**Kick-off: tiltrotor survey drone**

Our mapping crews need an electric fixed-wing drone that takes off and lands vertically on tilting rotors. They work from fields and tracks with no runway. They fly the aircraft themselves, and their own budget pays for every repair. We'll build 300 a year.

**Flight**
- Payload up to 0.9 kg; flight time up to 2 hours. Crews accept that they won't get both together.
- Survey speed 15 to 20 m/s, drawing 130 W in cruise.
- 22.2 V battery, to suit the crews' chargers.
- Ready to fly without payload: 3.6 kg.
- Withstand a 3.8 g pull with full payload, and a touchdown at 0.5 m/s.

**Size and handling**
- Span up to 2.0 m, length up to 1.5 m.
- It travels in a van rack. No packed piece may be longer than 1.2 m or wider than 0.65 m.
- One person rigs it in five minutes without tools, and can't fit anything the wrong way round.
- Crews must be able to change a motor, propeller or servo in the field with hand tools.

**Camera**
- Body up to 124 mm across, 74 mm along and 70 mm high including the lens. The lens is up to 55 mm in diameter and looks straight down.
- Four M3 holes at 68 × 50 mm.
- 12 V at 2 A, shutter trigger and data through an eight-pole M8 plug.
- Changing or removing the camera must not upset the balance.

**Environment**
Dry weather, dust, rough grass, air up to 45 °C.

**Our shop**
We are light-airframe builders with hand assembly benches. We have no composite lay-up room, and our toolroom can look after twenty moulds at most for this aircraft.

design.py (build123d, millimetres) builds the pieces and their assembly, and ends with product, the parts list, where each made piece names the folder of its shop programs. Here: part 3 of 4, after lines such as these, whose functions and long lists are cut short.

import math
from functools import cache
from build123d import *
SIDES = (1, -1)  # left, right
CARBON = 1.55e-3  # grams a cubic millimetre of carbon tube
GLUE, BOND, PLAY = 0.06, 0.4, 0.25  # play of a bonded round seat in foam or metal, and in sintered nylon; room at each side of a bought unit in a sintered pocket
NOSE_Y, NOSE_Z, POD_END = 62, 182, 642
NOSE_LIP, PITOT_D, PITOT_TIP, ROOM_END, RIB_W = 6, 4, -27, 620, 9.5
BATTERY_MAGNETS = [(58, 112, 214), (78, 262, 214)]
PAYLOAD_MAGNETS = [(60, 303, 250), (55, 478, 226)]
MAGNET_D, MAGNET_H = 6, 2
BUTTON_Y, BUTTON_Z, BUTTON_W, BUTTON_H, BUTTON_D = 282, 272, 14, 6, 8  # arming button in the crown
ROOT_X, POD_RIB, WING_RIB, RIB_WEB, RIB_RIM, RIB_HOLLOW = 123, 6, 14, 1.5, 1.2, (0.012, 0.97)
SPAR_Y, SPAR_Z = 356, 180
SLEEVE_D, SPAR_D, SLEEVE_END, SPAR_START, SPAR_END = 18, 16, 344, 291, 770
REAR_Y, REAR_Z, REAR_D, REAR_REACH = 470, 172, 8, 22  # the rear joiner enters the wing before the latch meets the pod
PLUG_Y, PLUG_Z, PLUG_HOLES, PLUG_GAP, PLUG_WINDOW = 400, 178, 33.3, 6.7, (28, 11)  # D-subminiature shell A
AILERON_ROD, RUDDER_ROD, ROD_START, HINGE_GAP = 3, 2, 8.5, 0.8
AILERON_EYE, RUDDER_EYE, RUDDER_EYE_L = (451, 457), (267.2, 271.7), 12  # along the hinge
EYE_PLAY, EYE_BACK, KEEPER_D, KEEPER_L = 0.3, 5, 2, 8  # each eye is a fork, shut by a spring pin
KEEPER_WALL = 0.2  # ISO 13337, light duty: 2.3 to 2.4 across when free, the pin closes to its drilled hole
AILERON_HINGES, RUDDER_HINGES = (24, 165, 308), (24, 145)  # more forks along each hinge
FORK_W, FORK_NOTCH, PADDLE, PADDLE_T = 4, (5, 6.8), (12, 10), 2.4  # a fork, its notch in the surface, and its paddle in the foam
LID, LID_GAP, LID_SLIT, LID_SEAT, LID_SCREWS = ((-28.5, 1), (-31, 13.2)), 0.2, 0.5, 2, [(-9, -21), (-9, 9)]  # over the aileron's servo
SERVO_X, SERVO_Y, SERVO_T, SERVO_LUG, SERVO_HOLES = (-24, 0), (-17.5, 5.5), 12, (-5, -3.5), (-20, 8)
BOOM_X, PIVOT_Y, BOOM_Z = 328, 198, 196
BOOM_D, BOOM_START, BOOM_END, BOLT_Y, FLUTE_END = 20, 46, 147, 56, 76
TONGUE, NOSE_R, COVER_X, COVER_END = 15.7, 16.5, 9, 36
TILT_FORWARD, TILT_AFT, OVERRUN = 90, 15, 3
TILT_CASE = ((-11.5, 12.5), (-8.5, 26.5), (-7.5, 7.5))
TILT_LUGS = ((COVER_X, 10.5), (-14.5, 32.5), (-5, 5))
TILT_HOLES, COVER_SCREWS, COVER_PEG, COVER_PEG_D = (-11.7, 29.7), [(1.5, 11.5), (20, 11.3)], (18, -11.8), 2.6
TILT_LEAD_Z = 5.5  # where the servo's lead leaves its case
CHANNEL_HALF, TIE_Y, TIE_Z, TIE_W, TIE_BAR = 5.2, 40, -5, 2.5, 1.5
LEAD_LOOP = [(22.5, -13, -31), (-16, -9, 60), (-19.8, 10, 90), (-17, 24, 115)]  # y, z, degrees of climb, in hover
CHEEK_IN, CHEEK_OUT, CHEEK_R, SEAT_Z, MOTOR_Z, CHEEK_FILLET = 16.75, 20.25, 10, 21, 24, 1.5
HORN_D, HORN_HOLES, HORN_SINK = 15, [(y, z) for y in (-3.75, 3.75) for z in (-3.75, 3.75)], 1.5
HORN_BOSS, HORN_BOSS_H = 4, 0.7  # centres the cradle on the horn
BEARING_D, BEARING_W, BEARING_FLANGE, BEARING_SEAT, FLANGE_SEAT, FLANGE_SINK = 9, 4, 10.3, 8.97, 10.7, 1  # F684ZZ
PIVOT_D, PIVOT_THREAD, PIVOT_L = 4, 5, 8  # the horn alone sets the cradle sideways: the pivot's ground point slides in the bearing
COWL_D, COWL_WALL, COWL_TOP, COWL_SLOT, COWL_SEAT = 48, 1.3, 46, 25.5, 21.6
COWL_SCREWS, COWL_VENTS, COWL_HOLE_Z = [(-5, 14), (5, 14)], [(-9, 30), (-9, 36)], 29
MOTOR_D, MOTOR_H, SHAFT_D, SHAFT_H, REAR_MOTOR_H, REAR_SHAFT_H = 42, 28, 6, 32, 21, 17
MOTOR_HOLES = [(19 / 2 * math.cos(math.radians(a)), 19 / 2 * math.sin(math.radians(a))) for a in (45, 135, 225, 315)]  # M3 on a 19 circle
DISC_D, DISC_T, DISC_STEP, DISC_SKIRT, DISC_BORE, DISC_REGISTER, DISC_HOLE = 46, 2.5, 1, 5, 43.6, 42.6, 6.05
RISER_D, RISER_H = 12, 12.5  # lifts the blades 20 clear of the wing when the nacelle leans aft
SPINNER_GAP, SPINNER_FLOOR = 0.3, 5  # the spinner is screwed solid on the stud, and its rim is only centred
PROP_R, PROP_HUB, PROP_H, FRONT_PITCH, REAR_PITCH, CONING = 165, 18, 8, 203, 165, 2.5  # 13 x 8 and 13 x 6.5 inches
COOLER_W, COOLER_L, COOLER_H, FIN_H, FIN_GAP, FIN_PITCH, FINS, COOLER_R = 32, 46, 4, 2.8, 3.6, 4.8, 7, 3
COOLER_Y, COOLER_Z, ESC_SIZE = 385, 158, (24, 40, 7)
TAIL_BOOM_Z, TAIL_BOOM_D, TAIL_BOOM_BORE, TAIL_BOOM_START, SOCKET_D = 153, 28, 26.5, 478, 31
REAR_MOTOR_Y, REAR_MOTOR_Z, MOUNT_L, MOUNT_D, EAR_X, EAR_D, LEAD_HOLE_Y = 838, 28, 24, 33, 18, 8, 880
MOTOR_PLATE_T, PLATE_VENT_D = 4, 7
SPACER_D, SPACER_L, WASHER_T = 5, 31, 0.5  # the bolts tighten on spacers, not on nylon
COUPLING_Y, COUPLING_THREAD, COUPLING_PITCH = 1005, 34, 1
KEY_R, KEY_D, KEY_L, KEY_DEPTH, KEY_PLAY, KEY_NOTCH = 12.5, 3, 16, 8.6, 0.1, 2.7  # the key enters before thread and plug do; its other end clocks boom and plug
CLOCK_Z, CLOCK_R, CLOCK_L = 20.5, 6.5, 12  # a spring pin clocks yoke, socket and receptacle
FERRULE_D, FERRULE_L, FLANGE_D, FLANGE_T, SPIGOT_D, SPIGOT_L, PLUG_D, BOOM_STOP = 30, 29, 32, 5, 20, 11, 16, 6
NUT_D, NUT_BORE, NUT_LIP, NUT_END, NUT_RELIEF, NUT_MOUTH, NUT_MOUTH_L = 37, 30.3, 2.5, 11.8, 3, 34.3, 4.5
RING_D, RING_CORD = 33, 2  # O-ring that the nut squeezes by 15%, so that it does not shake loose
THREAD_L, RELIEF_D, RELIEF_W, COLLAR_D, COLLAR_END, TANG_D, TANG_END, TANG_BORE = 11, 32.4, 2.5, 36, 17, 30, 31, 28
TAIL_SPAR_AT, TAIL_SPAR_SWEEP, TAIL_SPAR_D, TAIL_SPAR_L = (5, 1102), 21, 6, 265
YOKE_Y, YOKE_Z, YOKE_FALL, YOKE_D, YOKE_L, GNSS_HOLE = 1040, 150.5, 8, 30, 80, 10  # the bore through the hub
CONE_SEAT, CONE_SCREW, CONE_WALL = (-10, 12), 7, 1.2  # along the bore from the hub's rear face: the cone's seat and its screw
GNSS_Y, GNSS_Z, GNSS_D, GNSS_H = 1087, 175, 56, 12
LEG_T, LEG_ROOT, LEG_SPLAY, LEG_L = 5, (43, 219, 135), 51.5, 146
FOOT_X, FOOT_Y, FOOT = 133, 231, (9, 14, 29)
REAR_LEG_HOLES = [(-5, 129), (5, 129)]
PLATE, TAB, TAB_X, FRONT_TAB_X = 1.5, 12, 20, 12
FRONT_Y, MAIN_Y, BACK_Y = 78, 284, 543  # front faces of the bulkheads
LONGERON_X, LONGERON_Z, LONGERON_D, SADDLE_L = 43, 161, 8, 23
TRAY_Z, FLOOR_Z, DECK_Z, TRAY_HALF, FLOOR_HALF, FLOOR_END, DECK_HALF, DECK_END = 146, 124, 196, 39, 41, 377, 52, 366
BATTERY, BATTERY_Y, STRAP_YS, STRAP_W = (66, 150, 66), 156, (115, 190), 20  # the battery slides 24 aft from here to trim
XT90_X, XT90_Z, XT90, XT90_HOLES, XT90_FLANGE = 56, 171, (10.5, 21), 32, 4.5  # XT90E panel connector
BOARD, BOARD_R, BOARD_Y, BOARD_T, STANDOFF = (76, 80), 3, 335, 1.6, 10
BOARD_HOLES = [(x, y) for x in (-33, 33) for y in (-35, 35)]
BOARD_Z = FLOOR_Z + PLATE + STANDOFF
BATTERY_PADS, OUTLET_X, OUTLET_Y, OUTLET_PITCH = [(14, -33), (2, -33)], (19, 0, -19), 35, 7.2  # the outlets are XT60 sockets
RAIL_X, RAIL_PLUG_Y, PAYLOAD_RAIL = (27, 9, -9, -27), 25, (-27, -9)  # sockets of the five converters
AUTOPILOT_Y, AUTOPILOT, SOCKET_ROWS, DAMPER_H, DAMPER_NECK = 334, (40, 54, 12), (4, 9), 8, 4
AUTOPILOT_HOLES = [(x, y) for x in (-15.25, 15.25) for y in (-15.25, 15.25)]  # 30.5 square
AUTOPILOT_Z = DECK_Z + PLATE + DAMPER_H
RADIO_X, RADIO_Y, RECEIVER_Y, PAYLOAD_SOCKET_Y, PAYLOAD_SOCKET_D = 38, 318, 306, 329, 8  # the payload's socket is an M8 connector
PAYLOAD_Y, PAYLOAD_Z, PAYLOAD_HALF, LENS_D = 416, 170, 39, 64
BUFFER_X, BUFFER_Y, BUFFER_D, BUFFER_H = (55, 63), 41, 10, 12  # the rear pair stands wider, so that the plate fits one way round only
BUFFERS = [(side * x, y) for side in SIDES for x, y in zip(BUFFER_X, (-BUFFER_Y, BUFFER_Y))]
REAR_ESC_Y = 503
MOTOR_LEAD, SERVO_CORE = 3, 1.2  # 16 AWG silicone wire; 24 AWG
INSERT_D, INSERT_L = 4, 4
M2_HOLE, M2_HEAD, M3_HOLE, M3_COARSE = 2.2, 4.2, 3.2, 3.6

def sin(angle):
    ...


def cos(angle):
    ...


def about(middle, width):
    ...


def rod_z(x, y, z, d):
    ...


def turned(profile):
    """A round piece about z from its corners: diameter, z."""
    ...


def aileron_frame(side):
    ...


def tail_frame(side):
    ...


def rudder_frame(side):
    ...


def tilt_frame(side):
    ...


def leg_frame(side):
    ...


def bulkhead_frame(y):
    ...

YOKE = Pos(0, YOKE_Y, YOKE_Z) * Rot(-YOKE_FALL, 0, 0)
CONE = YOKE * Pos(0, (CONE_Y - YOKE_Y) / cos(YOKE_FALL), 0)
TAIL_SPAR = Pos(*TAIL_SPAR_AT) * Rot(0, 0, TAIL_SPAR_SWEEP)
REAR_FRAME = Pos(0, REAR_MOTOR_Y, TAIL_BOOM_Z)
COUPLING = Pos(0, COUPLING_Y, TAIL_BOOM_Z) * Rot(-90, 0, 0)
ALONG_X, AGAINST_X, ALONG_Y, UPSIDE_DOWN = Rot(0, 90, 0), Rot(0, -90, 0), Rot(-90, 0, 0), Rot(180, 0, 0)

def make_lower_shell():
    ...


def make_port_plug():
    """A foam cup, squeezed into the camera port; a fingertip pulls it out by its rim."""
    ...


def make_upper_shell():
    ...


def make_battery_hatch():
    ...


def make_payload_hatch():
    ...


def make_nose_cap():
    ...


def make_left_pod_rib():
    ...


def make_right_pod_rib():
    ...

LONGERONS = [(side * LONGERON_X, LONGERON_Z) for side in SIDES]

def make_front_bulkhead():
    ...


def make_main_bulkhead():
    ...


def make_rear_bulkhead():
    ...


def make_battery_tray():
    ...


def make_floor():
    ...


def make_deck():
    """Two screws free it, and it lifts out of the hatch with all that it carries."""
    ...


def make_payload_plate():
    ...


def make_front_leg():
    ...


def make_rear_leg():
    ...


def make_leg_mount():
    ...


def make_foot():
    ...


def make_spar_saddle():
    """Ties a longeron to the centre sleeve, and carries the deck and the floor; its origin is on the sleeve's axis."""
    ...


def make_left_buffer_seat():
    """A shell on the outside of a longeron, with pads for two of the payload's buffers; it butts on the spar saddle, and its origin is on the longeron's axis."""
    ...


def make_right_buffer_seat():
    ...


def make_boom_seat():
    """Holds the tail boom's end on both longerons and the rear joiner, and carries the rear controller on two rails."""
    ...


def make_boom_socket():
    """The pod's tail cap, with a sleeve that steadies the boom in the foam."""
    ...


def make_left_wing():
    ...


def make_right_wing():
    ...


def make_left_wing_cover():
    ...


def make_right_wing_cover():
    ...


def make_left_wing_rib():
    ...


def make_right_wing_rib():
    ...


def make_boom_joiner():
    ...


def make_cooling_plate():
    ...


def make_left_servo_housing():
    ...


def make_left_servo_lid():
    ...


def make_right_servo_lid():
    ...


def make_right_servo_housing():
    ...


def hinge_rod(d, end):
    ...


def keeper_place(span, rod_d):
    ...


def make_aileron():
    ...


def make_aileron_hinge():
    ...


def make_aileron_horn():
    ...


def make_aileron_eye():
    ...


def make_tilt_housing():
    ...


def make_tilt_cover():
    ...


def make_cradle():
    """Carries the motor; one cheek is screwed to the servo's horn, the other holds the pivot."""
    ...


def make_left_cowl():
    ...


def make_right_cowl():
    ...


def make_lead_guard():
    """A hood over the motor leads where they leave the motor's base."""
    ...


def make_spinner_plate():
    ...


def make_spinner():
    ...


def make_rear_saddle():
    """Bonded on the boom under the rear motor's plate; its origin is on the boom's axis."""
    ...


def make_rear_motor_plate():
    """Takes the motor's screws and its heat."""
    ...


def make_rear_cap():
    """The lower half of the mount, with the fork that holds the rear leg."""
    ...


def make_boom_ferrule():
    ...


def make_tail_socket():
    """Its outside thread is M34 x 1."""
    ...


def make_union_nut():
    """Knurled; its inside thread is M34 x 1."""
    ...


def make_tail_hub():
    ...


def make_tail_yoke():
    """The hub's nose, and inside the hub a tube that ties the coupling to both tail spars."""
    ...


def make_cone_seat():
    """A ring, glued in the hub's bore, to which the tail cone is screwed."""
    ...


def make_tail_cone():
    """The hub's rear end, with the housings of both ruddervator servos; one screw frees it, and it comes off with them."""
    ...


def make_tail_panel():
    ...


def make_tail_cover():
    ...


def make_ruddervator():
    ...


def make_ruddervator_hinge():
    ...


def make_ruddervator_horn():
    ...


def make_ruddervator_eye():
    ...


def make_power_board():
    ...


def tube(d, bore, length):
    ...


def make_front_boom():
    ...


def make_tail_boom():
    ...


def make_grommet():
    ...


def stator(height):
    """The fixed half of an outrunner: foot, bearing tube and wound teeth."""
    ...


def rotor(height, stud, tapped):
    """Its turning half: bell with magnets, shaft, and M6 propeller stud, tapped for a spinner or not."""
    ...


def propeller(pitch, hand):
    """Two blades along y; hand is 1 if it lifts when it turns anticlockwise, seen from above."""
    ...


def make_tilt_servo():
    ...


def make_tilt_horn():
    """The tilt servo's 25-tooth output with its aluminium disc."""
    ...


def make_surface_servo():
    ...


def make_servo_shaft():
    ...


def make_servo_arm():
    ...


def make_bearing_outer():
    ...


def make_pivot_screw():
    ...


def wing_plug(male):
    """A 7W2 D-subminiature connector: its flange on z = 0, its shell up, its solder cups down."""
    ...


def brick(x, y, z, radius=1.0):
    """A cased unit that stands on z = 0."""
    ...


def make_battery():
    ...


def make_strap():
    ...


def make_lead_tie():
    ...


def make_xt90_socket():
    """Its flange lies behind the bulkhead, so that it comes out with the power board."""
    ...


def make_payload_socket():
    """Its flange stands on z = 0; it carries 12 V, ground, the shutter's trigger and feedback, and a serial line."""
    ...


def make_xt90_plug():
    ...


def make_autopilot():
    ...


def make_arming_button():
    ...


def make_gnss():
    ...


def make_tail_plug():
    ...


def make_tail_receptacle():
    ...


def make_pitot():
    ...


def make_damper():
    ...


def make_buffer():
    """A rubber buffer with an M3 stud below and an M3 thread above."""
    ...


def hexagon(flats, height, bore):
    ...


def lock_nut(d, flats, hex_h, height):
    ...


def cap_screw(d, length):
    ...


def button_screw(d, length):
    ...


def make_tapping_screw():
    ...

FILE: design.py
# ---------------------------------------------------------------- cables

def lead(d, colour, corners, bend=10):
    """A cable along straight runs with a bend at each corner."""
    points = [Vector(c) for c in corners]
    runs = [b - a for a, b in zip(points, points[1:])]
    need = [0, *(math.tan(math.radians(a.get_angle(b)) / 2) + 1e-6 for a, b in zip(runs, runs[1:])), 0]
    stops = [(points[0], runs[0])]
    for k in range(1, len(runs)):
        radius = min(bend * d, *(runs[j].length / (need[j] + need[j + 1]) for j in (k - 1, k)))
        stops += [(points[k] - runs[k - 1].normalized() * radius * need[k], runs[k - 1]), (points[k] + runs[k].normalized() * radius * need[k], runs[k])]
    stops.append((points[-1], runs[-1]))
    stops = [stop for stop, after in zip(stops, stops[1:]) if (after[0] - stop[0]).length > d / 2] + stops[-1:]
    return {"d": d, "finish": colour + " rubber",
            "through": [["airframe", [round(v, 1) for v in at], [round(v, 3) for v in way.normalized()]] for at, way in stops]}


def servo_lead(corners, bend):
    """Ground, supply and signal, side by side."""
    return [lead(SERVO_CORE, colour, [(x, y, z + k * SERVO_CORE) for x, y, z in corners], bend=bend) for k, colour in ((-1, "brown"), (0, "red"), (1, "orange"))]


def local(frame, *points):
    return [tuple((frame * Pos(*point)).position) for point in points]


def motor_lead(side, dx, nacelle):
    """One phase lead of a front motor: through the boom to its tie, then in a free loop to the motor."""
    x, frame = side * BOOM_X + dx, tilt_frame(side)
    cable = lead(MOTOR_LEAD, "black", [(x, 402, COOLER_Z + COOLER_H + ESC_SIZE[2]), (x, 402, 184), (x, 370, 197), (x, 330, 196)]
                 + local(frame, (dx, 68, TIE_Z), (dx, TIE_Y - 2, TIE_Z)))
    cable["through"] += [[nacelle if y < 0 else "airframe", list(local(frame, (dx, y, z))[0]), [0, round(-cos(climb), 3), round(sin(climb), 3)]] for y, z, climb in LEAD_LOOP]
    return cable


def autopilot_socket(x, y, row):
    return x, AUTOPILOT_Y + y, AUTOPILOT_Z + SOCKET_ROWS[row]

def wing_leads(side, name):
    """From the pod's boards through one wing to its speed controller, motor and two servos."""
    x, top, esc_top = side * BOOM_X, BOARD_Z + BOARD_T, COOLER_Z + COOLER_H + ESC_SIZE[2]
    inner, outer, outlet_y = side * 110, side * 136.7, BOARD_Y + OUTLET_Y

    def through_wing(pin, y, z):
        return [(outer, PLUG_Y + pin, PLUG_Z), (side * 150, PLUG_Y + pin, PLUG_Z), (side * 178, y, z), (side * 295, y, z)]

    start = autopilot_socket(side * 18, 6, 0)
    leads = [lead(3, "grey", [start, (side * 74, *start[1:]), (side * 77, PLUG_Y, 204), (side * 77, PLUG_Y, PLUG_Z), (inner, PLUG_Y, PLUG_Z)])]
    for way, colour in ((1, "red"), (-1, "black")):
        pad, k = side * OUTLET_X[0] + way * OUTLET_PITCH / 2, -way * side
        pin, y, over, out = 9 * k, 379.5 + 4.5 * k, 189 + 2 * k, side * (70 - 2.5 * k)  # over the longeron and round the camera
        leads.append(lead(3, colour, [(pad, outlet_y, top), (pad, outlet_y - 1.6, over), (out, outlet_y - 1.6, over), (out, PLUG_Y + pin, PLUG_Z), (inner, PLUG_Y + pin, PLUG_Z)], bend=3.5))
        leads.append(lead(3, colour, through_wing(pin, y, 181)[:-1] + [(x - side * 8, y, 181), (x - side * 8, y, esc_top)]))
    leads.append(lead(1.6, "white", through_wing(0, 379.5, 177)[:-1] + [(x - side * 9, 379.5, 177), (x - side * 9, 379.5, esc_top)]))
    leads += servo_lead(through_wing(3, 385, 175)[:-1] + [(x - side * 13, 385, 175), (x - side * 12, 408, 175), (x - side * 2, 424, 175), (x - side * 2, 462, 174)]
                        + local(aileron_frame(side), (-21, SERVO_Y[0], 0)), 10)
    leads += servo_lead(through_wing(-3, 379.5, 182)[:-1] + [(x - 6, 379.5, 181), (x - 6, 368, 200), (x - 5, 330, 201)]
                        + local(tilt_frame(side), (-3, 70, 4.5), (-3, 42, 4.5), (-5, 34, TILT_LEAD_Z), (-5, TILT_CASE[1][1], TILT_LEAD_Z)), 8)
    return leads + [motor_lead(side, dx, name + " nacelle") for dx in (-MOTOR_LEAD, 0, MOTOR_LEAD)]


def pod_leads():
    top, plugs, deck, front = BOARD_Z + BOARD_T, BOARD_Y + RAIL_PLUG_Y, DECK_Z + PLATE, 2 - AUTOPILOT[1] / 2
    (plus_x, pad_y), (minus_x, _) = BATTERY_PADS
    leads = [lead(4, "red", [(33, 222, 170), (XT90_X, 222, 168), (XT90_X, 245, 166), (XT90_X, 258, 166)]),
             lead(4, "black", [(33, 208, 184), (XT90_X, 208, 182), (XT90_X, 240, 176), (XT90_X, 258, 176)]),
             lead(4, "red", [(XT90_X, 292, 166), (XT90_X, 315, 170), (24, 317, 172), (plus_x, BOARD_Y + pad_y, 157), (plus_x, BOARD_Y + pad_y, top)]),
             lead(4, "black", [(XT90_X, 292, 176), (XT90_X, 325, 177), (14, 325, 178), (minus_x, BOARD_Y + pad_y, 164), (minus_x, BOARD_Y + pad_y, top)])]
    for x, to in zip(RAIL_X, (6.5, 2.2, -2.2, -6.5)):  # both 5 V supplies and both servo rails
        end = autopilot_socket(to, front, 0)
        leads.append(lead(3, "grey", [(x, plugs, top), (x, plugs, 158), (to, 340, 166), (to, 334, 187), (to, 296, 187), (to, 296, end[2]), end]))
    # the payload's socket: 12 V from the power board, and trigger, feedback and data from the flight controller
    rail, signals = (PAYLOAD_RAIL[0], BOARD_Y + PAYLOAD_RAIL[1]), autopilot_socket(-8, front, 1)
    leads += [lead(3, "yellow", [(*rail, top), (*rail, 160), (-RADIO_X, PAYLOAD_SOCKET_Y + 1.5, 178), (-RADIO_X, PAYLOAD_SOCKET_Y + 1.5, deck - 6)]),
              lead(2, "grey", [signals, (-8, 301, signals[2]), (-16, 294, signals[2] - 4), (-18, 294, 178), (-RADIO_X, PAYLOAD_SOCKET_Y - 1.5, 176),
                               (-RADIO_X, PAYLOAD_SOCKET_Y - 1.5, deck - 6)])]
    sensor, button = autopilot_socket(8, front, 1), autopilot_socket(0, front, 1)
    leads += [lead(3, "clear", [(0, PITOT_TIP + 58, NOSE_Z), (0, 46, NOSE_Z), (0, 58, 172), (0, FRONT_Y - 8, 172)]),
              lead(3, "clear", [(0, PITOT_TIP + 56, NOSE_Z - 6), (0, 44, 165), (0, FRONT_Y - 8, 165)]),
              lead(2, "grey", [(0, FRONT_Y - 4, 176), (0, FRONT_Y - 6, 197), (40, FRONT_Y - 4, 198), (43, 110, 192), (42, 272, 186), (18, 276, 186), (18, 294, 186),
                               (16, 294, sensor[2] - 4), (8, 301, sensor[2]), sensor]),
              lead(2, "grey", [(0, BUTTON_Y, BUTTON_Z), (0, BUTTON_Y, button[2]), button])]
    for side, y, high in ((1, RADIO_Y + 10, 10), (-1, RECEIVER_Y + 6, 6)):
        end = autopilot_socket(side * 18, -6, 1)
        leads.append(lead(1.6, "grey", [(side * RADIO_X, y, deck + high), (side * RADIO_X, y, end[2]), (side * 28, *end[1:]), end]))
    return leads


def tail_leads():
    outlet_y, esc_z = BOARD_Y + OUTLET_Y, FLOOR_Z + PLATE + COOLER_H + ESC_SIZE[2] / 2
    esc_front, esc_back = about(REAR_ESC_Y, ESC_SIZE[1])
    leads = [lead(3, colour, [(side * OUTLET_PITCH / 2, outlet_y, BOARD_Z + BOARD_T), (side * OUTLET_PITCH / 2, outlet_y, 164), (side * 22, 382, 164), (side * 36, 398, 140),
                              (side * 36, esc_back - 8, esc_z), (side * ESC_SIZE[0] / 2, esc_back - 8, esc_z)], bend=4) for side, colour in zip(SIDES, ("red", "black"))]
    leads += [lead(MOTOR_LEAD, "black", [(x, esc_front, esc_z), (x, 462, esc_z), (x, 462, 152), (x, 560, 152), (x, 620, 149), (x, LEAD_HOLE_Y, 149), (x, LEAD_HOLE_Y, 182.2),
                                         (x, REAR_MOTOR_Y + 19, 182.2)]) for x in (-MOTOR_LEAD, 0, MOTOR_LEAD)]

    def round_camera(side):
        start = autopilot_socket(side * 18, 6, 1)
        return [start, (side * 66, *start[1:]), (side * 67, 428, 208), (side * 68, 432, 145)]

    leads += [lead(1.6, "white", round_camera(1) + [(30, 458, 143), (28, 496, esc_z), (ESC_SIZE[0] / 2, 496, esc_z)]),
              lead(4, "grey", round_camera(-1) + [(-36, 452, 146), (-7, 455, 156), (-7, 960, 156), (0, 980, 153), (0, COUPLING_Y - KEY_L / 2, 153)], bend=4),
              lead(3, "grey", [(0, COUPLING_Y + 22, 157), (0, GNSS_Y - 4.5, 148), (0, GNSS_Y - 0.5, GNSS_Z)], bend=3.2)]
    for side in SIDES:
        leads += servo_lead([(side * 3, COUPLING_Y + 22, 150), (side * 3, 1110, 146), (side * 4, 1190, 131), (side * 4, 1208, 131)]
                            + local(rudder_frame(side), (-34, -12, 0), (SERVO_X[0], -12, 0)), 20)
    return leads


# ---------------------------------------------------------------- the aircraft

if __name__ == "__main__":
    tilts, ailerons, rudders = ([frame(side) for side in SIDES] for frame in (tilt_frame, aileron_frame, rudder_frame))
    outward = [Rot(0, 90 * side, 0) for side in SIDES]
    motors = [tilt * Pos(0, 0, MOTOR_Z) for tilt in tilts]
    bells = [motor * Pos(0, 0, MOTOR_H) for motor in motors]
    rear_motor = REAR_FRAME * Pos(0, 0, REAR_MOTOR_Z)
    rear_bell = rear_motor * Pos(0, 0, REAR_MOTOR_H)
    pod_plugs = [Pos(side * (ROOT_X - POD_RIB + RIB_WEB), PLUG_Y, PLUG_Z) * way for side, way in zip(SIDES, outward)]
    wing_plugs = [plug * Pos(0, 0, PLUG_GAP + 2) * Rot(0, 180, 0) for plug in pod_plugs]
    coolers = [Pos(side * BOOM_X, COOLER_Y, COOLER_Z) for side in SIDES] + [Pos(0, REAR_ESC_Y, FLOOR_Z + PLATE)]
    posts = [Pos(x, BOARD_Y + y, FLOOR_Z + PLATE) for x, y in BOARD_HOLES]
    buffers = [Pos(x, PAYLOAD_Y + y, PAYLOAD_Z - BUFFER_H) for x, y in BUFFERS]
    turns = [Rot(0, 0, 90 - 90 * side) for side in SIDES]
    magnets = [Pos(side * x, y, z) for x, y, z in BATTERY_MAGNETS + PAYLOAD_MAGNETS for side in SIDES]
    hubs = [bell * Pos(0, 0, DISC_T + RISER_H) for bell in bells]
    aileron_forks, rudder_forks = ([at * Pos(s, 0, 0) for at in frames for s in places] for frames, places in ((ailerons, AILERON_HINGES), (rudders, RUDDER_HINGES)))
    keepers = [at * keeper_place(span, rod_d) for frames, places, eye, rod_d in ((ailerons, AILERON_HINGES, AILERON_EYE, AILERON_ROD), (rudders, RUDDER_HINGES, RUDDER_EYE, RUDDER_ROD))
               for at in frames for span in [*(about(s, FORK_W) for s in places), eye]]
    ears = [REAR_FRAME * Pos(side * EAR_X, 0, REAR_MOTOR_Z - MOTOR_PLATE_T - SPACER_L) for side in SIDES]
    payload_socket = Pos(-RADIO_X, PAYLOAD_SOCKET_Y, DECK_Z + PLATE)
    tail_boom = Pos(0, TAIL_BOOM_START, TAIL_BOOM_Z) * ALONG_Y
    xt90 = Pos(XT90_X, MAIN_Y - 8, XT90_Z) * ALONG_Y

    foam = {"Lower shell": make_lower_shell(), "Upper shell": make_upper_shell(), "Nose cap": make_nose_cap(), "Battery hatch": make_battery_hatch(),
            "Payload hatch": make_payload_hatch(), "Port plug": make_port_plug(), "Left wing": make_left_wing(), "Right wing": make_right_wing(),
            "Left wing cover": make_left_wing_cover(), "Right wing cover": make_right_wing_cover(), "Aileron": make_aileron(), "Tail hub": make_tail_hub(),
            "Tail cover": make_tail_cover(), "Tail panel": make_tail_panel(), "Ruddervator": make_ruddervator()}
    carbon = {"Longeron": tube(LONGERON_D, 6, BACK_Y + PLATE - FRONT_Y), "Centre sleeve": tube(SLEEVE_D, SPAR_D + 0.1, 2 * ROOT_X),
              "Main joiner": tube(SPAR_D, 14, 2 * SPAR_START - 1), "Rear joiner": tube(REAR_D, 6, 2 * (ROOT_X + REAR_REACH)),
              "Wing sleeve": tube(SLEEVE_D, SPAR_D + 0.1, SLEEVE_END - ROOT_X), "Outer spar": tube(SPAR_D, 15, SPAR_END - SPAR_START),
              "Front boom": make_front_boom(), "Tail boom": make_tail_boom(), "Tail spar": tube(TAIL_SPAR_D, 4, TAIL_SPAR_L),
              "Aileron rod": hinge_rod(AILERON_ROD, AILERON_EYE[1]), "Ruddervator rod": hinge_rod(RUDDER_ROD, RUDDER_EYE[1])}
    m3x6, m2x5, tapper, m3_nut, insert = button_screw(3, 6), cap_screw(2, 5), make_tapping_screw(), lock_nut(3, 5.5, 2.4, 4), tube(INSERT_D, 3, INSERT_L).translate((0, 0, -INSERT_L), transform=True)
    magnet = rod_z(0, 0, (0, MAGNET_H), MAGNET_D)

    assembly = Compound(children=[
        foam["Lower shell"],  # Lower shell-1
        foam["Upper shell"],  # Upper shell-1
        foam["Nose cap"],  # Nose cap-1
        foam["Battery hatch"],  # Battery hatch-1
        foam["Payload hatch"],  # Payload hatch-1
        foam["Port plug"],  # Port plug-1
        *[at * Pos(0, 0, -MAGNET_H) * magnet for at in magnets],  # Shell magnet
        *[at * magnet for at in magnets],  # Hatch magnet
        Pos(0, PITOT_TIP, NOSE_Z) * ALONG_Y * make_pitot(),  # Pitot tube-1
        bulkhead_frame(FRONT_Y) * make_front_bulkhead(),  # Front bulkhead-1
        bulkhead_frame(MAIN_Y) * make_main_bulkhead(),  # Main bulkhead-1
        bulkhead_frame(BACK_Y) * make_rear_bulkhead(),  # Rear bulkhead-1
        Pos(0, 0, TRAY_Z) * make_battery_tray(),  # Battery tray-1
        Pos(0, 0, FLOOR_Z) * make_floor(),  # Floor-1
        Pos(0, 0, DECK_Z) * make_deck(),  # Deck-1
        *[Pos(x, FRONT_Y, z) * ALONG_Y * carbon["Longeron"] for x, z in LONGERONS],  # Longeron
        *[Pos(x, SPAR_Y, SPAR_Z) * turn * make_spar_saddle() for (x, _), turn in zip(LONGERONS, turns)],  # Spar saddle
        Pos(LONGERON_X, PAYLOAD_Y, LONGERON_Z) * make_left_buffer_seat(),  # Left buffer seat-1
        Pos(-LONGERON_X, PAYLOAD_Y, LONGERON_Z) * make_right_buffer_seat(),  # Right buffer seat-1
        make_boom_seat(),  # Boom seat-1
        *[Pos(x, SPAR_Y, DECK_Z) * insert for x, _ in LONGERONS],  # Deck insert
        *[Pos(x, SPAR_Y, DECK_Z + PLATE) * m3x6 for x, _ in LONGERONS],  # Deck screw, thread lock
        Pos(-ROOT_X, SPAR_Y, SPAR_Z) * ALONG_X * carbon["Centre sleeve"],  # Centre sleeve-1
        Pos(0.5 - SPAR_START, SPAR_Y, SPAR_Z) * ALONG_X * carbon["Main joiner"],  # Main joiner-1
        Pos(-ROOT_X - REAR_REACH, REAR_Y, REAR_Z) * ALONG_X * carbon["Rear joiner"],  # Rear joiner-1
        make_left_pod_rib(),  # Left pod rib-1
        make_right_pod_rib(),  # Right pod rib-1
        make_boom_socket(),  # Boom socket-1
        make_leg_mount(),  # Leg mount-1
        *[leg_frame(side) * make_front_leg() for side in SIDES],  # Front leg
        *[Pos(side * FOOT_X, FOOT_Y) * turn * make_foot() for side, turn in zip(SIDES, turns)],  # Foot
        Pos(0, BATTERY_Y, TRAY_Z + PLATE) * make_battery(),  # Battery-1
        *[Pos(0, y, TRAY_Z + PLATE) * make_strap() for y in STRAP_YS],  # Battery strap
        xt90 * make_xt90_socket(),  # Battery socket-1
        *[Pos(XT90_X, MAIN_Y, XT90_Z + side * XT90_HOLES / 2) * Rot(90, 0, 0) * m3x6 for side in SIDES],  # Socket screw, thread lock
        xt90 * make_xt90_plug(),  # Battery plug-1
        Pos(0, BOARD_Y, BOARD_Z) * make_power_board(),  # Power board-1
        Pos(0, AUTOPILOT_Y, AUTOPILOT_Z) * make_autopilot(),  # Flight controller-1
        *[Pos(x, AUTOPILOT_Y + y, DECK_Z + PLATE) * make_damper() for x, y in AUTOPILOT_HOLES],  # Damper
        *[at * hexagon(5.5, STANDOFF, 3) for at in posts],  # Standoff
        *[at * Pos(0, 0, -PLATE) * UPSIDE_DOWN * m3x6 for at in posts],  # Standoff screw, thread lock
        *[at * Pos(0, 0, STANDOFF + BOARD_T) * m3x6 for at in posts],  # Board screw, thread lock
        Pos(-RADIO_X, RECEIVER_Y, DECK_Z + PLATE) * brick(14, 24, 6),  # Receiver-1
        Pos(RADIO_X, RADIO_Y, DECK_Z + PLATE) * brick(26, 44, 10),  # Telemetry radio-1
        Pos(0, BUTTON_Y, BUTTON_Z) * make_arming_button(),  # Arming button-1
        Pos(0, FRONT_Y, 167) * Rot(90, 0, 0) * brick(18, 18, 8),  # Airspeed sensor-1
        *[at * insert for at in buffers],  # Buffer insert
        *[at * make_buffer() for at in buffers],  # Buffer
        Pos(0, PAYLOAD_Y, PAYLOAD_Z) * make_payload_plate(),  # Payload plate-1
        *[at * Pos(0, 0, BUFFER_H + PLATE) * m3x6 for at in buffers],  # Payload screw, thread lock
        payload_socket * make_payload_socket(),  # Payload socket-1
        payload_socket * Pos(0, 0, -PLATE - 2.5) * hexagon(10, 2.5, PAYLOAD_SOCKET_D),  # Payload socket nut-1
        *[at * make_cooling_plate() for at in coolers],  # Cooling plate
        *[at * Pos(0, 0, COOLER_H) * brick(*ESC_SIZE) for at in coolers],  # Speed controller
        *[at * wing_plug(0) for at in pod_plugs],  # Root socket
        *[at * wing_plug(1) for at in wing_plugs],  # Root plug
        *[at * Pos(0, side * PLUG_HOLES / 2, 1) * tapper for at in pod_plugs + wing_plugs for side in SIDES],  # Plug screw

        foam["Left wing"],  # Left wing-1
        foam["Right wing"],  # Right wing-1
        foam["Left wing cover"],  # Left wing cover-1
        foam["Right wing cover"],  # Right wing cover-1
        make_left_wing_rib(),  # Left wing rib-1
        make_right_wing_rib(),  # Right wing rib-1
        *[Pos(side * ROOT_X, SPAR_Y, SPAR_Z) * way * carbon["Wing sleeve"] for side, way in zip(SIDES, outward)],  # Wing sleeve
        *[Pos(side * SPAR_START, SPAR_Y, SPAR_Z) * way * carbon["Outer spar"] for side, way in zip(SIDES, outward)],  # Outer spar
        *[Pos(side * BOOM_X, 0, 0) * make_boom_joiner() for side in SIDES],  # Boom joiner
        *[at * Pos(0, BOOM_START, 0) * ALONG_Y * carbon["Front boom"] for at in tilts],  # Front boom
        make_left_servo_housing(),  # Left servo housing-1
        make_right_servo_housing(),  # Right servo housing-1
        make_left_servo_lid(),  # Left servo lid-1
        make_right_servo_lid(),  # Right servo lid-1
        *[at * Pos(x, y, side * LID_SEAT) * Rot(90 - 90 * side, 0, 0) * tapper for at, side in zip(ailerons, SIDES) for x, y in LID_SCREWS],  # Lid screw
        *[at * make_surface_servo() for at in ailerons + rudders],  # Surface servo
        *[at * make_servo_shaft() for at in ailerons + rudders],  # Surface servo shaft
        *[at * Pos(SERVO_LUG[1], y, 0) * ALONG_X * tapper for at in rudders for y in SERVO_HOLES],  # Surface servo screw
        *[at * make_servo_arm() for at in ailerons + rudders],  # Servo arm
        *[at * Pos(0, 0, -KEEPER_L / 2) * tube(KEEPER_D, KEEPER_D - 2 * KEEPER_WALL, KEEPER_L) for at in keepers],  # Keeper pin
        *[at * foam["Aileron"] for at in ailerons],  # Aileron
        *[at * carbon["Aileron rod"] for at in ailerons],  # Aileron rod
        *[at * make_aileron_horn() for at in ailerons],  # Aileron horn
        *[at * make_aileron_eye() for at in ailerons],  # Aileron eye
        *[at * make_aileron_hinge() for at in aileron_forks],  # Aileron hinge

        *[at * make_tilt_housing() for at in tilts],  # Tilt housing
        *[at * make_tilt_cover() for at in tilts],  # Tilt cover
        *[at * Pos(COVER_X + 2, y, z) * ALONG_X * tapper for at in tilts for y, z in COVER_SCREWS],  # Tilt cover screw
        *[at * Pos(-13, BOLT_Y, 0) * AGAINST_X * cap_screw(3, 30) for at in tilts],  # Boom bolt
        *[at * Pos(12.5, BOLT_Y, 0) * ALONG_X * Rot(0, 0, 90) * m3_nut for at in tilts],  # Boom nut
        *[at * make_tilt_servo() for at in tilts],  # Tilt servo
        *[at * make_tilt_horn() for at in tilts],  # Tilt servo horn
        *[at * Pos(TILT_LUGS[0][1], y, 0) * ALONG_X * tapper for at in tilts for y in TILT_HOLES],  # Tilt servo screw
        *[at * make_cradle() for at in tilts],  # Cradle
        *[at * Pos(CHEEK_OUT - HORN_SINK, y, z) * ALONG_X * m2x5 for at in tilts for y, z in HORN_HOLES],  # Horn screw, thread lock
        *[at * Pos(BEARING_W - TONGUE, 0, 0) * AGAINST_X * make_bearing_outer() for at in tilts],  # Tilt bearing outer ring
        *[at * Pos(BEARING_W - TONGUE, 0, 0) * AGAINST_X * tube(5.6, PIVOT_D, BEARING_W) for at in tilts],  # Tilt bearing inner ring
        *[at * Pos(-CHEEK_OUT, 0, 0) * AGAINST_X * make_pivot_screw() for at in tilts],  # Pivot screw, thread lock
        *[at * Pos(0, TIE_Y, TIE_Z) * make_lead_tie() for at in tilts],  # Lead tie
        *[at * make_left_cowl() for at in tilts],  # Left cowl
        *[at * make_right_cowl() for at in tilts],  # Right cowl
        *[at * Pos(side * COWL_SEAT, y, z) * way * m2x5 for at in tilts for side, way in zip(SIDES, outward) for y, z in COWL_SCREWS],  # Cowl screw, thread lock
        *[at * Pos(0, -17, 0) * make_lead_guard() for at in tilts],  # Lead guard
        *[at * stator(MOTOR_H) for at in motors],  # Front motor stator
        *[at * rotor(MOTOR_H, SHAFT_H, True) for at in motors],  # Front motor bell
        *[at * Pos(x, y, SEAT_Z - MOTOR_Z) * UPSIDE_DOWN * m3x6 for at in motors for x, y in MOTOR_HOLES],  # Motor screw, thread lock
        *[at * make_spinner_plate() for at in bells],  # Spinner plate
        hubs[0] * propeller(FRONT_PITCH, 1),  # Left propeller-1
        hubs[1] * propeller(FRONT_PITCH, -1),  # Right propeller-1
        *[at * Pos(0, 0, PROP_H) * lock_nut(SHAFT_D, 10, 5.2, 7) for at in hubs + [rear_bell]],  # Propeller nut
        *[at * Pos(0, 0, DISC_STEP + SPINNER_GAP) * make_spinner() for at in bells],  # Spinner
        *[at * Pos(0, 0, SHAFT_H + SPINNER_FLOOR) * cap_screw(3, 10) for at in bells],  # Spinner screw, thread lock

        tail_boom * carbon["Tail boom"],  # Tail boom-1
        tail_boom * make_grommet(),  # Grommet-1
        REAR_FRAME * make_rear_saddle(),  # Rear saddle-1
        REAR_FRAME * make_rear_cap(),  # Rear cap-1
        rear_motor * Pos(0, 0, -MOTOR_PLATE_T) * make_rear_motor_plate(),  # Rear motor plate-1
        *[rear_motor * Pos(x, y, -MOTOR_PLATE_T) * UPSIDE_DOWN * button_screw(3, 8) for x, y in MOTOR_HOLES],  # Rear motor screw, thread lock
        *[at * tube(SPACER_D, M3_HOLE, SPACER_L) for at in ears],  # Mount spacer
        *[at * Pos(0, 0, -WASHER_T) * tube(7, M3_HOLE, WASHER_T) for at in ears],  # Mount washer
        *[at * Pos(0, 0, -WASHER_T) * UPSIDE_DOWN * cap_screw(3, 35) for at in ears],  # Mount bolt, thread lock
        rear_motor * stator(REAR_MOTOR_H),  # Rear motor stator-1
        rear_motor * rotor(REAR_MOTOR_H, REAR_SHAFT_H, False),  # Rear motor bell-1
        rear_bell * propeller(REAR_PITCH, -1),  # Rear propeller-1
        Plane((-LEG_T / 2, REAR_MOTOR_Y, 0), x_dir=(0, 1, 0), z_dir=(1, 0, 0)).location * make_rear_leg(),  # Rear leg-1
        *[Pos(-LEG_T / 2 - 2.5, REAR_MOTOR_Y + y, z) * AGAINST_X * button_screw(3, 16) for y, z in REAR_LEG_HOLES],  # Leg screw
        *[Pos(LEG_T / 2 + 2.5, REAR_MOTOR_Y + y, z) * ALONG_X * m3_nut for y, z in REAR_LEG_HOLES],  # Leg nut
        COUPLING * make_boom_ferrule(),  # Boom ferrule-1
        COUPLING * make_union_nut(),  # Union nut-1
        COUPLING * Pos(0, 0, (NUT_END + THREAD_L + RELIEF_W) / 2) * Solid.make_torus((RING_D + RING_CORD) / 2, RING_CORD / 2),  # Nut ring-1
        COUPLING * make_tail_socket(),  # Tail socket-1
        COUPLING * Pos(0, -KEY_R, -KEY_L / 2) * turned([(0, 0), (KEY_D - 0.6, 0), (KEY_D, 0.3), (KEY_D, KEY_L - 0.3), (KEY_D - 0.6, KEY_L), (0, KEY_L)]),  # Key pin-1
        COUPLING * Pos(0, -CLOCK_R, CLOCK_Z) * Rot(90, 0, 0) * tube(KEEPER_D, 1.2, CLOCK_L),  # Clocking pin-1
        COUPLING * make_tail_plug(),  # Tail plug-1
        COUPLING * make_tail_receptacle(),  # Tail receptacle-1
        make_tail_yoke(),  # Tail yoke-1
        foam["Tail hub"],  # Tail hub-1
        CONE * make_cone_seat(),  # Cone seat-1
        make_tail_cone(),  # Tail cone-1
        CONE * Pos(0, CONE_SCREW, (YOKE_D + BOND) / 2 + CONE_WALL) * tapper,  # Cone screw-1
        Pos(0, GNSS_Y, GNSS_Z) * make_gnss(),  # Satellite receiver-1
        *[tail_frame(side) * foam["Tail cover"] for side in SIDES],  # Tail cover
        *[tail_frame(side) * foam["Tail panel"] for side in SIDES],  # Tail panel
        *[tail_frame(side) * TAIL_SPAR * ALONG_X * carbon["Tail spar"] for side in SIDES],  # Tail spar
        *[at * foam["Ruddervator"] for at in rudders],  # Ruddervator
        *[at * carbon["Ruddervator rod"] for at in rudders],  # Ruddervator rod
        *[at * make_ruddervator_horn() for at in rudders],  # Ruddervator horn
        *[at * make_ruddervator_eye() for at in rudders],  # Ruddervator eye
        *[at * make_ruddervator_hinge() for at in rudder_forks],  # Ruddervator hinge
    ])

    X, Y, Z, NO_X, NO_Y, NO_Z = [1, 0, 0], [0, 1, 0], [0, 0, 1], [-1, 0, 0], [0, -1, 0], [0, 0, -1]
    BOTH = [(1, 1, "Left"), (2, -1, "Right")]  # number of the copy, side, name

    def copies(name, count, lot=1):
        """The names of the lot-th set of so many copies."""
        return [f"{name}-{count * (lot - 1) + k + 1}" for k in range(count)]

    def put(names, way=None, travel=30):
        return {"put": [names] if isinstance(names, str) else names, **({"from": way, "travel": travel} if way else {})}

    def axis_of(frame):
        return [round(v, 5) for v in frame.x_axis.direction]

    def normal_of(frame):
        return [round(v, 5) for v in frame.z_axis.direction]

    def made(material, finish, *names):
        return {name: {"folder": name.lower().replace(" ", "_"), "material": material, "finish": finish} for name in names}

    def bought(name, finish, material, grams, *threads):
        return {"bought": name, "finish": finish, "material": material, "grams": grams, **({"threads": list(threads)} if threads else {})}

    def thread(d, pitch, a, b, male=False):
        return {"male": male, "d": d, "pitch": pitch, "from": list(a), "to": list(b)}

    def glued(first, *others):
        return [[first, other, "glue"] for other in others]

    FOAM, NYLON, WEAVE, BLACK = "#33322f plastic", "#3a3c3f plastic", "#252525 plastic", "#1c1c1e plastic"
    motor_threads = [thread(3, 0.5, (x, y, 0), (x, y, 4.5)) for x, y in MOTOR_HOLES]
    front_motor = "brushless outrunner motor 3515, 520 rpm/V, 22.2 V 550 W, sensorless"
    back_motor = "brushless outrunner motor 3508, 520 rpm/V, 22.2 V 480 W, sensorless"
    tilt_servo = "digital servo 35 x 15 mm, 7.4 V 2 A, 2.4 N m, steel gears, magnetic encoder"
    surface_servo = "digital servo 23 x 12 mm, 7.4 V 1 A, 0.5 N m, metal gears, potentiometer"
    tubes = {"Longeron": "tube 8 x 6", "Centre sleeve": "tube 18 x 16.1", "Main joiner": "tube 16 x 14", "Rear joiner": "tube 8 x 6", "Wing sleeve": "tube 18 x 16.1",
             "Outer spar": "tube 16 x 15", "Front boom": "tube 20 x 18", "Tail boom": "tube 28 x 26.5", "Tail spar": "tube 6 x 4", "Aileron rod": "rod 3", "Ruddervator rod": "rod 2"}

    pieces = {
        **made("foam", FOAM, *foam),
        **made("PA12", NYLON, "Left pod rib", "Right pod rib", "Left wing rib", "Right wing rib", "Spar saddle", "Boom socket", "Leg mount", "Foot", "Boom joiner",
               "Left servo housing", "Right servo housing", "Aileron horn", "Aileron eye", "Tilt housing", "Tilt cover", "Left cowl", "Right cowl", "Spinner",
               "Rear saddle", "Rear cap", "Tail yoke", "Tail cone", "Ruddervator horn", "Ruddervator eye", "Left buffer seat", "Right buffer seat", "Boom seat",
               "Left servo lid", "Right servo lid", "Aileron hinge", "Ruddervator hinge", "Cone seat"),
        **made("PA12", "#d8281e plastic", "Lead guard"),
        **made("phenolic laminate", WEAVE, "Front bulkhead", "Main bulkhead", "Rear bulkhead", "Battery tray", "Floor", "Deck", "Payload plate", "Front leg", "Rear leg"),
        **made("aluminium 6061-T6", "#303134 anodised aluminium", "Cradle", "Spinner plate", "Rear motor plate", "Boom ferrule", "Tail socket", "Union nut"),
        **made("aluminium 6061-T6", "#c98a4b anodised aluminium", "Cooling plate"),
        **made("FR4", "green", "Power board"),
        **{name: bought(f"carbon-fibre {size}, cut to length{' and pierced' * name.endswith('boom')}", WEAVE, "carbon fibre", round(carbon[name].volume * CARBON, 1)) for name, size in tubes.items()},
        "Front motor stator": bought(front_motor, "copper", "aluminium", 70, *motor_threads),
        "Front motor bell": bought(front_motor, BLACK, "aluminium", 53, thread(SHAFT_D, 1, (0, 0, MOTOR_H + RISER_H + 4), (0, 0, MOTOR_H + SHAFT_H), True),
                                   thread(3, 0.5, (0, 0, MOTOR_H + SHAFT_H), (0, 0, MOTOR_H + SHAFT_H - 7))),
        "Rear motor stator": bought(back_motor, BLACK, "aluminium", 58, *motor_threads),

        "Rear motor bell": bought(back_motor, BLACK, "aluminium", 42, thread(SHAFT_D, 1, (0, 0, REAR_MOTOR_H + 4), (0, 0, REAR_MOTOR_H + REAR_SHAFT_H), True)),
        "Left propeller": bought("propeller 13 x 8 inch, anticlockwise", BLACK, "carbon fibre", 19),
        "Right propeller": bought("propeller 13 x 8 inch, clockwise", BLACK, "carbon fibre", 19),
        "Rear propeller": bought("propeller 13 x 6.5 inch, clockwise", BLACK, "carbon fibre", 18),
        "Tilt servo": bought(tilt_servo, BLACK, "aluminium", 40),
        "Tilt servo horn": bought(tilt_servo, "aluminium", "aluminium", 4, *(thread(2, 0.4, (CHEEK_IN, y, z), (TILT_CASE[0][1], y, z)) for y, z in HORN_HOLES)),
        "Surface servo": bought(surface_servo, BLACK, "aluminium", 17),
        "Surface servo shaft": bought(surface_servo, "stainless steel", "stainless steel", 1),
        "Servo arm": bought("nylon servo arm 12 mm, 21 teeth", BLACK, "PA6", 0.2),
        "Keeper pin": bought("light-duty spring pin ISO 13337 2 x 8", "stainless steel", "stainless steel", 0.07),
        "Clocking pin": bought("spring pin ISO 8752 2 x 12", "stainless steel", "stainless steel", 0.19),
        "Lead tie": {**bought("cable tie 2.5 mm", BLACK, "PA6", 0.1), "flexible": True},
        "Mount spacer": bought("aluminium spacer 5 x 3.2 x 31, black anodised", "#303134 anodised aluminium", "aluminium", 1),
        "Grommet": bought("oval grommet 20 x 12 for a 0.8 mm wall", "black rubber", "rubber EPDM", 0.4),
        "Tilt bearing outer ring": bought("flanged ball bearing F684ZZ, 4 x 9 x 4", "stainless steel", "stainless steel", 0.7),
        "Tilt bearing inner ring": bought("flanged ball bearing F684ZZ, 4 x 9 x 4", "stainless steel", "stainless steel", 0.3),
        "Pivot screw, thread lock": bought("low-head pivot screw M5 x 8 with a ground point 4 g6", "stainless steel", "stainless steel", 1.5,
                                           thread(PIVOT_THREAD, 0.8, (0, 0, 0), (0, 0, CHEEK_IN - CHEEK_OUT), True)),
        "Speed controller": bought("brushless speed controller 6S, 40 A", BLACK, "FR4", 20),
        "Flight controller": bought("flight controller 5 V 2 W, two supply inlets, 13 outputs, camera port, inertial sensors and barometer", BLACK, "FR4", 28),
        "Receiver": bought("control receiver 5 V 0.5 W, with antenna", BLACK, "ABS", 5),
        "Telemetry radio": bought("telemetry radio 5 V 1 W, with antenna", BLACK, "ABS", 16),
        "Arming button": bought("arming push button 3.3 V", "red plastic", "ABS", 2),
        "Airspeed sensor": bought("differential pressure sensor 5 V", BLACK, "ABS", 4),
        "Pitot tube": bought("pitot-static tube 4 x 58", "aluminium", "aluminium", 2),
        "Satellite receiver": bought("satellite receiver with compass, 5 V 1 W", BLACK, "ASA", 30),
        "Battery": bought("lithium-ion battery 6S3P, 22.2 V 15 Ah, with 100 A fuse, protection board and thermistor", "#24457a plastic", "battery cells", 1350),
        "Battery strap": {**bought("hook-and-loop strap 20 mm", "black fabric", "fabric", 5), "flexible": True},
        "Battery socket": bought("XT90E panel connector with two M3 nuts in its flange, 90 A", "yellow plastic", "PA6", 11,
                                 *(thread(3, 0.5, (0, y, 8 + PLATE), (0, y, 8 + PLATE + XT90_FLANGE)) for y in about(0, XT90_HOLES))),
        "Battery plug": bought("XT90-S anti-spark plug, 90 A", "yellow plastic", "PA6", 9),
        "Payload socket": bought("M8 panel socket, 8 poles, 1.5 A each", "nickel", "brass", 4, thread(PAYLOAD_SOCKET_D, 0.5, (0, 0, 0), (0, 0, -6), True)),
        "Payload socket nut": bought("panel nut M8 x 0.5", "nickel", "brass", 0.8, thread(PAYLOAD_SOCKET_D, 0.5, (0, 0, 0), (0, 0, 2.5))),
        "Root socket": bought("D-subminiature 7W2 socket, 40 A", "nickel", "PBT", 8),
        "Root plug": bought("D-subminiature 7W2 plug, 40 A", "nickel", "PBT", 8),
        "Tail plug": bought("round 10-pin plug, 3 A", BLACK, "PBT", 4),
        "Tail receptacle": bought("round 10-pin socket, 3 A", BLACK, "PBT", 4),
        "Damper": bought("pull-through vibration damper 8 x 8", "blue rubber", "silicone", 0.4),
        "Buffer": bought("vibration buffer 10 x 12, M3 stud and thread, 40 Shore A", "black rubber", "rubber EPDM", 2.2,
                         thread(3, 0.5, (0, 0, 0), (0, 0, -5), True), thread(3, 0.5, (0, 0, BUFFER_H), (0, 0, BUFFER_H - 5))),
        "Standoff": bought("aluminium standoff M3 x 10", "aluminium", "aluminium", 0.5, thread(3, 0.5, (0, 0, 0), (0, 0, STANDOFF))),
        **{name: {"bought": size} for size, names in {
            "MAGNET 6x2": ["Shell magnet", "Hatch magnet"], "INSERT M3x4": ["Deck insert", "Buffer insert"], "ISO2338 3x16": ["Key pin"],
            "ISO7380 M3x6": ["Deck screw, thread lock", "Standoff screw, thread lock", "Board screw, thread lock", "Motor screw, thread lock",
                             "Socket screw, thread lock", "Payload screw, thread lock"],
            "ISO7380 M3x8": ["Rear motor screw, thread lock"], "ISO7380 M3x16": ["Leg screw"], "ORING 33x2": ["Nut ring"], "ISO7089 M3": ["Mount washer"],
            "ISO4762 M2x5": ["Horn screw, thread lock", "Cowl screw, thread lock"],
            "ISO4762 M3x10": ["Spinner screw, thread lock"], "ISO4762 M3x30": ["Boom bolt"], "ISO4762 M3x35": ["Mount bolt, thread lock"],
            "ISO10511 M3": ["Boom nut", "Leg nut"], "ISO7040 M6": ["Propeller nut"],
            "TAPPING 2.2x6.5": ["Plug screw", "Surface servo screw", "Lid screw", "Cone screw", "Tilt cover screw", "Tilt servo screw"]}.items() for name in names},
    }
    pieces["Tail socket"]["threads"] = [thread(COUPLING_THREAD, COUPLING_PITCH, (0, 0, 0), (0, 0, THREAD_L), True)]
    pieces["Union nut"]["threads"] = [thread(COUPLING_THREAD, COUPLING_PITCH, (0, 0, NUT_END - NUT_MOUTH_L), (0, 0, NUT_RELIEF - FLANGE_T))]

    shell_magnets, hatch_magnets = copies("Shell magnet", len(magnets)), copies("Hatch magnet", len(magnets))
    hatches = {"Battery hatch": hatch_magnets[:2 * len(BATTERY_MAGNETS)], "Payload hatch": hatch_magnets[2 * len(BATTERY_MAGNETS):]}
    bodies = {"airframe": ["Lower shell-1"], "rear rotor": ["Rear motor bell-1", "Rear propeller-1", "Propeller nut-3"]}
    joints = [{"name": "rear rotor", "type": "hinge", "on": "airframe", "moves": "rear rotor", "at": list(rear_motor.position), "axis": Z}]
    drives = [{"joint": "rear rotor", "by": ["Rear motor stator-1", "Rear motor bell-1"], "rated": 0.3, "peak": 0.5, "speed": 51000}]  # the motors' watts are continuous; peak torque lasts seconds
    joins = [*glued("Lower shell-1", "Upper shell-1", "Nose cap-1", "Front bulkhead-1", "Main bulkhead-1", "Rear bulkhead-1", "Leg mount-1", "Boom socket-1", "Centre sleeve-1", "Rear joiner-1"),
             *glued("Upper shell-1", "Main bulkhead-1", "Rear bulkhead-1", "Boom socket-1", "Centre sleeve-1"), ["Port plug-1", "Lower shell-1", "press"],
             *glued("Upper shell-1", *shell_magnets), *[[hatch + "-1", name, "glue"] for hatch, names in hatches.items() for name in names],
             *[[a, b, "magnet"] for a, b in zip(shell_magnets, hatch_magnets)],
             *glued("Nose cap-1", "Pitot tube-1"), *glued("Front bulkhead-1", "Battery tray-1", "Airspeed sensor-1", *copies("Longeron", 2)),
             *glued("Main bulkhead-1", "Battery tray-1", "Floor-1", *copies("Longeron", 2)),
             *glued("Rear bulkhead-1", "Tail boom-1", *copies("Longeron", 2)), *glued("Boom seat-1", "Tail boom-1", "Rear joiner-1", "Rear bulkhead-1", *copies("Longeron", 2)),
             *glued("Leg mount-1", "Battery tray-1", *copies("Front leg", 2), *copies("Longeron", 2)),
             *glued("Deck-1", "Receiver-1", "Telemetry radio-1"), *glued("Upper shell-1", "Arming button-1"), *glued("Boom seat-1", "Cooling plate-3"),
             *[[plate, damper, "snap"] for plate in ("Deck-1", "Flight controller-1") for damper in copies("Damper", 4)],
             *[[strap, held, "tie"] for strap in copies("Battery strap", 2) for held in ("Battery-1", "Battery tray-1")], ["Battery plug-1", "Battery socket-1", "press"],
             *[[plate, controller, "glue"] for plate, controller in zip(copies("Cooling plate", 3), copies("Speed controller", 3))],
             *glued("Tail boom-1", "Boom socket-1", "Boom ferrule-1", "Rear saddle-1", "Rear cap-1"), ["Grommet-1", "Tail boom-1", "snap"], ["Rear cap-1", "Rear leg-1", "clamp"],
             *glued("Rear saddle-1", *copies("Mount spacer", 2)), *glued("Rear cap-1", *copies("Mount spacer", 2)),
             ["Key pin-1", "Boom ferrule-1", "press"], ["Clocking pin-1", "Tail socket-1", "press"], *glued("Boom ferrule-1", "Tail plug-1"), *glued("Tail socket-1", "Tail receptacle-1", "Tail yoke-1"),
             *glued("Tail yoke-1", "Tail hub-1", *copies("Tail spar", 2)),
             *glued("Tail hub-1", "Cone seat-1", "Satellite receiver-1", *copies("Tail spar", 2), *copies("Tail cover", 2), *copies("Tail panel", 2))]
    wing_steps, tail_steps, cone_steps, rudder_steps, surfaces = [], [], [], [], []
    for n, side, hand in BOTH:
        name, out, back = hand.lower(), [side, 0, 0], [-side, 0, 0]
        wing, cover, rib, bay, servo_lid = (f"{hand} {piece}-1" for piece in ("wing", "wing cover", "wing rib", "servo housing", "servo lid"))
        forks = {"Aileron": copies("Aileron hinge", len(AILERON_HINGES), n), "Ruddervator": copies("Ruddervator hinge", len(RUDDER_HINGES), n)}
        per_wing, per_tail = len(AILERON_HINGES) + 1, len(RUDDER_HINGES) + 1
        pins = {"Aileron": copies("Keeper pin", per_wing, n), "Ruddervator": copies("Keeper pin", len(keepers))[2 * per_wing + (n - 1) * per_tail:][:per_tail]}
        bodies[name + " nacelle"] = [f"{piece}-{n}" for piece in ("Cradle", "Tilt servo horn", "Tilt bearing inner ring", "Pivot screw, thread lock", "Left cowl", "Right cowl",
                                                                     "Lead guard", "Front motor stator")] \
            + copies("Horn screw, thread lock", 4, n) + copies("Cowl screw, thread lock", 4, n) + copies("Motor screw, thread lock", 4, n)
        bodies[name + " rotor"] = [f"{piece}-{n}" for piece in ("Front motor bell", "Spinner plate", "Propeller nut", "Spinner", "Spinner screw, thread lock")] + [f"{hand} propeller-1"]
        joints += [{"name": name + " tilt", "type": "hinge", "on": "airframe", "moves": name + " nacelle", "at": list(tilts[n - 1].position), "axis": X, "range": [-TILT_AFT, TILT_FORWARD]},
                   {"name": name + " rotor", "type": "hinge", "on": name + " nacelle", "moves": name + " rotor", "at": list(motors[n - 1].position), "axis": Z}]
        drives += [{"joint": name + " tilt", "by": [f"Tilt servo-{n}", f"Tilt servo horn-{n}"], "rated": 0.8, "peak": 2.4, "speed": 300},
                   {"joint": name + " rotor", "by": [f"Front motor stator-{n}", f"Front motor bell-{n}"], "rated": 0.4, "peak": 0.6, "speed": 51000}]
        hang = {}
        for surface, frame, servo, swing in (("Aileron", ailerons[n - 1], n, 20), ("Ruddervator", rudders[n - 1], n + 2, 25)):
            body = f"{name} {surface.lower()}"
            bodies[body] = [f"{surface}-{n}", f"{surface} rod-{n}", f"{surface} horn-{n}", f"Surface servo shaft-{servo}", f"Servo arm-{servo}"]
            joints.append({"name": body, "type": "hinge", "on": "airframe", "moves": body, "at": list(frame.position), "axis": axis_of(frame), "range": [-swing, swing]})
            drives.append({"joint": body, "by": [f"Surface servo-{servo}", f"Surface servo shaft-{servo}"], "rated": 0.17, "peak": 0.5, "speed": 500})
            joins += [*glued(f"{surface}-{n}", f"{surface} rod-{n}"), *glued(f"{surface} horn-{n}", f"{surface}-{n}", f"{surface} rod-{n}"),
                      [f"{surface} horn-{n}", f"Servo arm-{servo}", "press"], [f"Servo arm-{servo}", f"Surface servo shaft-{servo}", "press"],
                      *([pin, fork, "press"] for pin, fork in zip(pins[surface], forks[surface] + [f"{surface} eye-{n}"]))]
            along, aft = axis_of(frame), [round(v, 5) for v in frame.y_axis.direction]
            surfaces.append({"group": body, "steps": [put(f"{surface}-{n}"), put(f"{surface} rod-{n}", [-v for v in aft]), put(f"{surface} horn-{n}", [-v for v in along])]})
            hang[surface] = [put("@" + body, aft, 40), put(pins[surface], [side * v if surface == "Aileron" else v for v in normal_of(frame)])]
        joins += [*glued(f"{hand} pod rib-1", "Lower shell-1", "Upper shell-1", "Centre sleeve-1", "Rear joiner-1"), *glued(f"Spar saddle-{n}", f"Longeron-{n}", "Centre sleeve-1", "Floor-1"),
                  [f"Deck insert-{n}", f"Spar saddle-{n}", "press"], *glued(f"Front leg-{n}", f"Foot-{n}"),
                  *glued(f"{hand} buffer seat-1", f"Longeron-{n}"), *([name, f"{hand} buffer seat-1", "press"] for name in copies("Buffer insert", 2, n)),
                  [servo_lid, f"Surface servo-{n}", "clamp"], [bay, f"Surface servo-{n}", "clamp"], *glued(wing, *forks["Aileron"]), *glued(cover, bay),
                  *glued(wing, cover, rib, bay, f"Wing sleeve-{n}", f"Outer spar-{n}", f"Boom joiner-{n}", f"Aileron eye-{n}"), *glued(cover, f"Cooling plate-{n}"),
                  *glued(f"Wing sleeve-{n}", rib, f"Outer spar-{n}", f"Boom joiner-{n}"), *glued(f"Front boom-{n}", f"Boom joiner-{n}"), [rib, f"{hand} pod rib-1", "snap"],
                  [f"Tilt bearing outer ring-{n}", f"Tilt housing-{n}", "press"], [f"Lead tie-{n}", f"Tilt housing-{n}", "tie"], *glued(f"Cradle-{n}", f"Lead guard-{n}"),
                  *glued(f"Tail cover-{n}", f"Tail panel-{n}", f"Tail spar-{n}", *forks["Ruddervator"]),
                  *glued(f"Tail panel-{n}", f"Tail spar-{n}", f"Ruddervator eye-{n}", *forks["Ruddervator"])]
        hinge, tail_hinge, spar = axis_of(ailerons[n - 1]), axis_of(rudders[n - 1]), axis_of(tail_frame(side) * TAIL_SPAR)
        across, up = normal_of(tail_frame(side)), [side * v for v in normal_of(ailerons[n - 1])]
        surfaces.append({"group": name + " tail panel", "steps": [put(f"Tail cover-{n}"), put([f"Tail spar-{n}", *forks["Ruddervator"]], across), put(f"Tail panel-{n}", across),
                                                                  put(f"Ruddervator eye-{n}", tail_hinge)]})
        wing_steps += [
            {"group": name + " cradle", "steps": [put(f"Cradle-{n}"), put([f"Front motor stator-{n}", f"Front motor bell-{n}"], Z), put(copies("Motor screw, thread lock", 4, n), NO_Z, 40)]},
            {"group": name + " tilt unit", "steps": [
                put(f"Tilt housing-{n}"), put([f"Tilt bearing outer ring-{n}", f"Tilt bearing inner ring-{n}"], NO_X),
                put([f"Tilt servo-{n}", f"Tilt servo horn-{n}"], X, 45), put(copies("Tilt servo screw", 2, n), X), put(f"Tilt cover-{n}", X), put(copies("Tilt cover screw", 2, n), X),
                {"put": [f"@{name} cradle"], "path": [[HORN_BOSS_H + 0.1, 0, 0], [0, 0, 45]]},
                put(f"Pivot screw, thread lock-{n}", NO_X), put(copies("Horn screw, thread lock", 4, n), X), {"put": [f"Lead tie-{n}"], "in_place": "tied"},
                put(f"Lead guard-{n}", NO_Y), put(f"Left cowl-{n}", X), put(f"Right cowl-{n}", NO_X),
                put(copies("Cowl screw, thread lock", 2, 2 * n - 1), X), put(copies("Cowl screw, thread lock", 2, 2 * n), NO_X)]},
            {"group": name + " spar", "steps": [put(f"Boom joiner-{n}"), put(f"Wing sleeve-{n}", back, 80), put(f"Outer spar-{n}", out, 100), put(f"Front boom-{n}", NO_Y, 40)]},
            {"group": name + " cooler", "steps": [put(f"Cooling plate-{n}"), put(f"Speed controller-{n}", Z)]},
            {"group": name + " rib", "steps": [put(rib), put(f"Root plug-{n}", back, 40), put(copies("Plug screw", 2, n + 2), back, 40)]},
            {"group": name + " servo", "steps": [put([f"Surface servo-{n}", f"Surface servo shaft-{n}"]), put(f"Servo arm-{n}", hinge)]},
            {"group": name + " wing", "steps": [
                put(wing), put(f"@{name} spar", NO_Z, 70), put([bay, f"Aileron eye-{n}"], NO_Z, 50), put(forks["Aileron"], [-v for v in up]), put(cover, NO_Z, 50),
                put(f"@{name} cooler", NO_Z), put(f"@{name} rib", back, 40), put(f"@{name} servo", up), put(servo_lid, up), put(copies("Lid screw", 2, n), up), *hang["Aileron"],
                put(f"@{name} tilt unit", NO_Y, 50), put(f"Boom bolt-{n}", NO_X, 45), put(f"Boom nut-{n}", X)]},
            put(f"@{name} wing", out, 200),
            put(f"Spinner plate-{n}", Z), put(f"{hand} propeller-1", Z), put(f"Propeller nut-{n}", Z), put(f"Spinner-{n}", Z, 40), put(f"Spinner screw, thread lock-{n}", Z, 40)]
        cone_steps += [put([f"Surface servo-{n + 2}", f"Surface servo shaft-{n + 2}"], tail_hinge, 40), put(copies("Surface servo screw", 2, n), tail_hinge),
                       put(f"Servo arm-{n + 2}", tail_hinge)]
        tail_steps.append(put(f"@{name} tail panel", spar, 70))
        rudder_steps += hang["Ruddervator"]

    bore = [round(v, 5) for v in YOKE.y_axis.direction]
    order = [
        *surfaces,
        {"group": "floor", "steps": [put("Floor-1"), put(copies("Standoff", 4), Z), put(copies("Standoff screw, thread lock", 4), NO_Z)]},
        {"group": "deck", "steps": [put("Deck-1"), put(copies("Damper", 4), Z), put("Flight controller-1", Z), put(["Receiver-1", "Telemetry radio-1", "Payload socket-1"], Z),
                                    put("Payload socket nut-1", NO_Z)]},
        {"group": "boom seat", "steps": [put("Boom seat-1"), put("Cooling plate-3", Y, 70), put("Speed controller-3", Y, 70)]},
        {"group": "frame", "steps": [
            put("Main bulkhead-1"), put("@floor", Y), put(copies("Longeron", 2), NO_Y, 280), put(copies("Spar saddle", 2), Y, 220), put(copies("Deck insert", 2), Z),
            put("Centre sleeve-1", X, 260), put("Left buffer seat-1", X), put("Right buffer seat-1", NO_X), put(copies("Buffer insert", 4), Z),
            put("@boom seat", Y, 100), put("Rear joiner-1", X, 300), put("Rear bulkhead-1", Y), put("Battery tray-1", NO_Y),
            put("Front bulkhead-1", NO_Y), put("Airspeed sensor-1", NO_Y), put("Leg mount-1", NO_Z)]},
        {"group": "top", "steps": [put("Upper shell-1"), put("Arming button-1", NO_Z, 130), put(shell_magnets, Z, 80)]},
        put("Lower shell-1"), put("@frame", Z, 100), put("Boom socket-1", Z, 50), put("@top", Z, 130),
        {"group": "nose", "steps": [put("Nose cap-1"), put("Pitot tube-1", Y, 100)]}, put("@nose", NO_Y), put("Port plug-1", NO_Z),
        *[step for n, side, hand in BOTH for step in (
            put(f"{hand} pod rib-1", [side, 0, 0]), put(f"Root socket-{n}", [side, 0, 0]), put(copies("Plug screw", 2, n), [side, 0, 0]),
            put(f"Front leg-{n}", axis_of(leg_frame(side)), 50), put(f"Foot-{n}", axis_of(leg_frame(side))))],
        put("Tail boom-1", Y, 200), put("Grommet-1", Z),
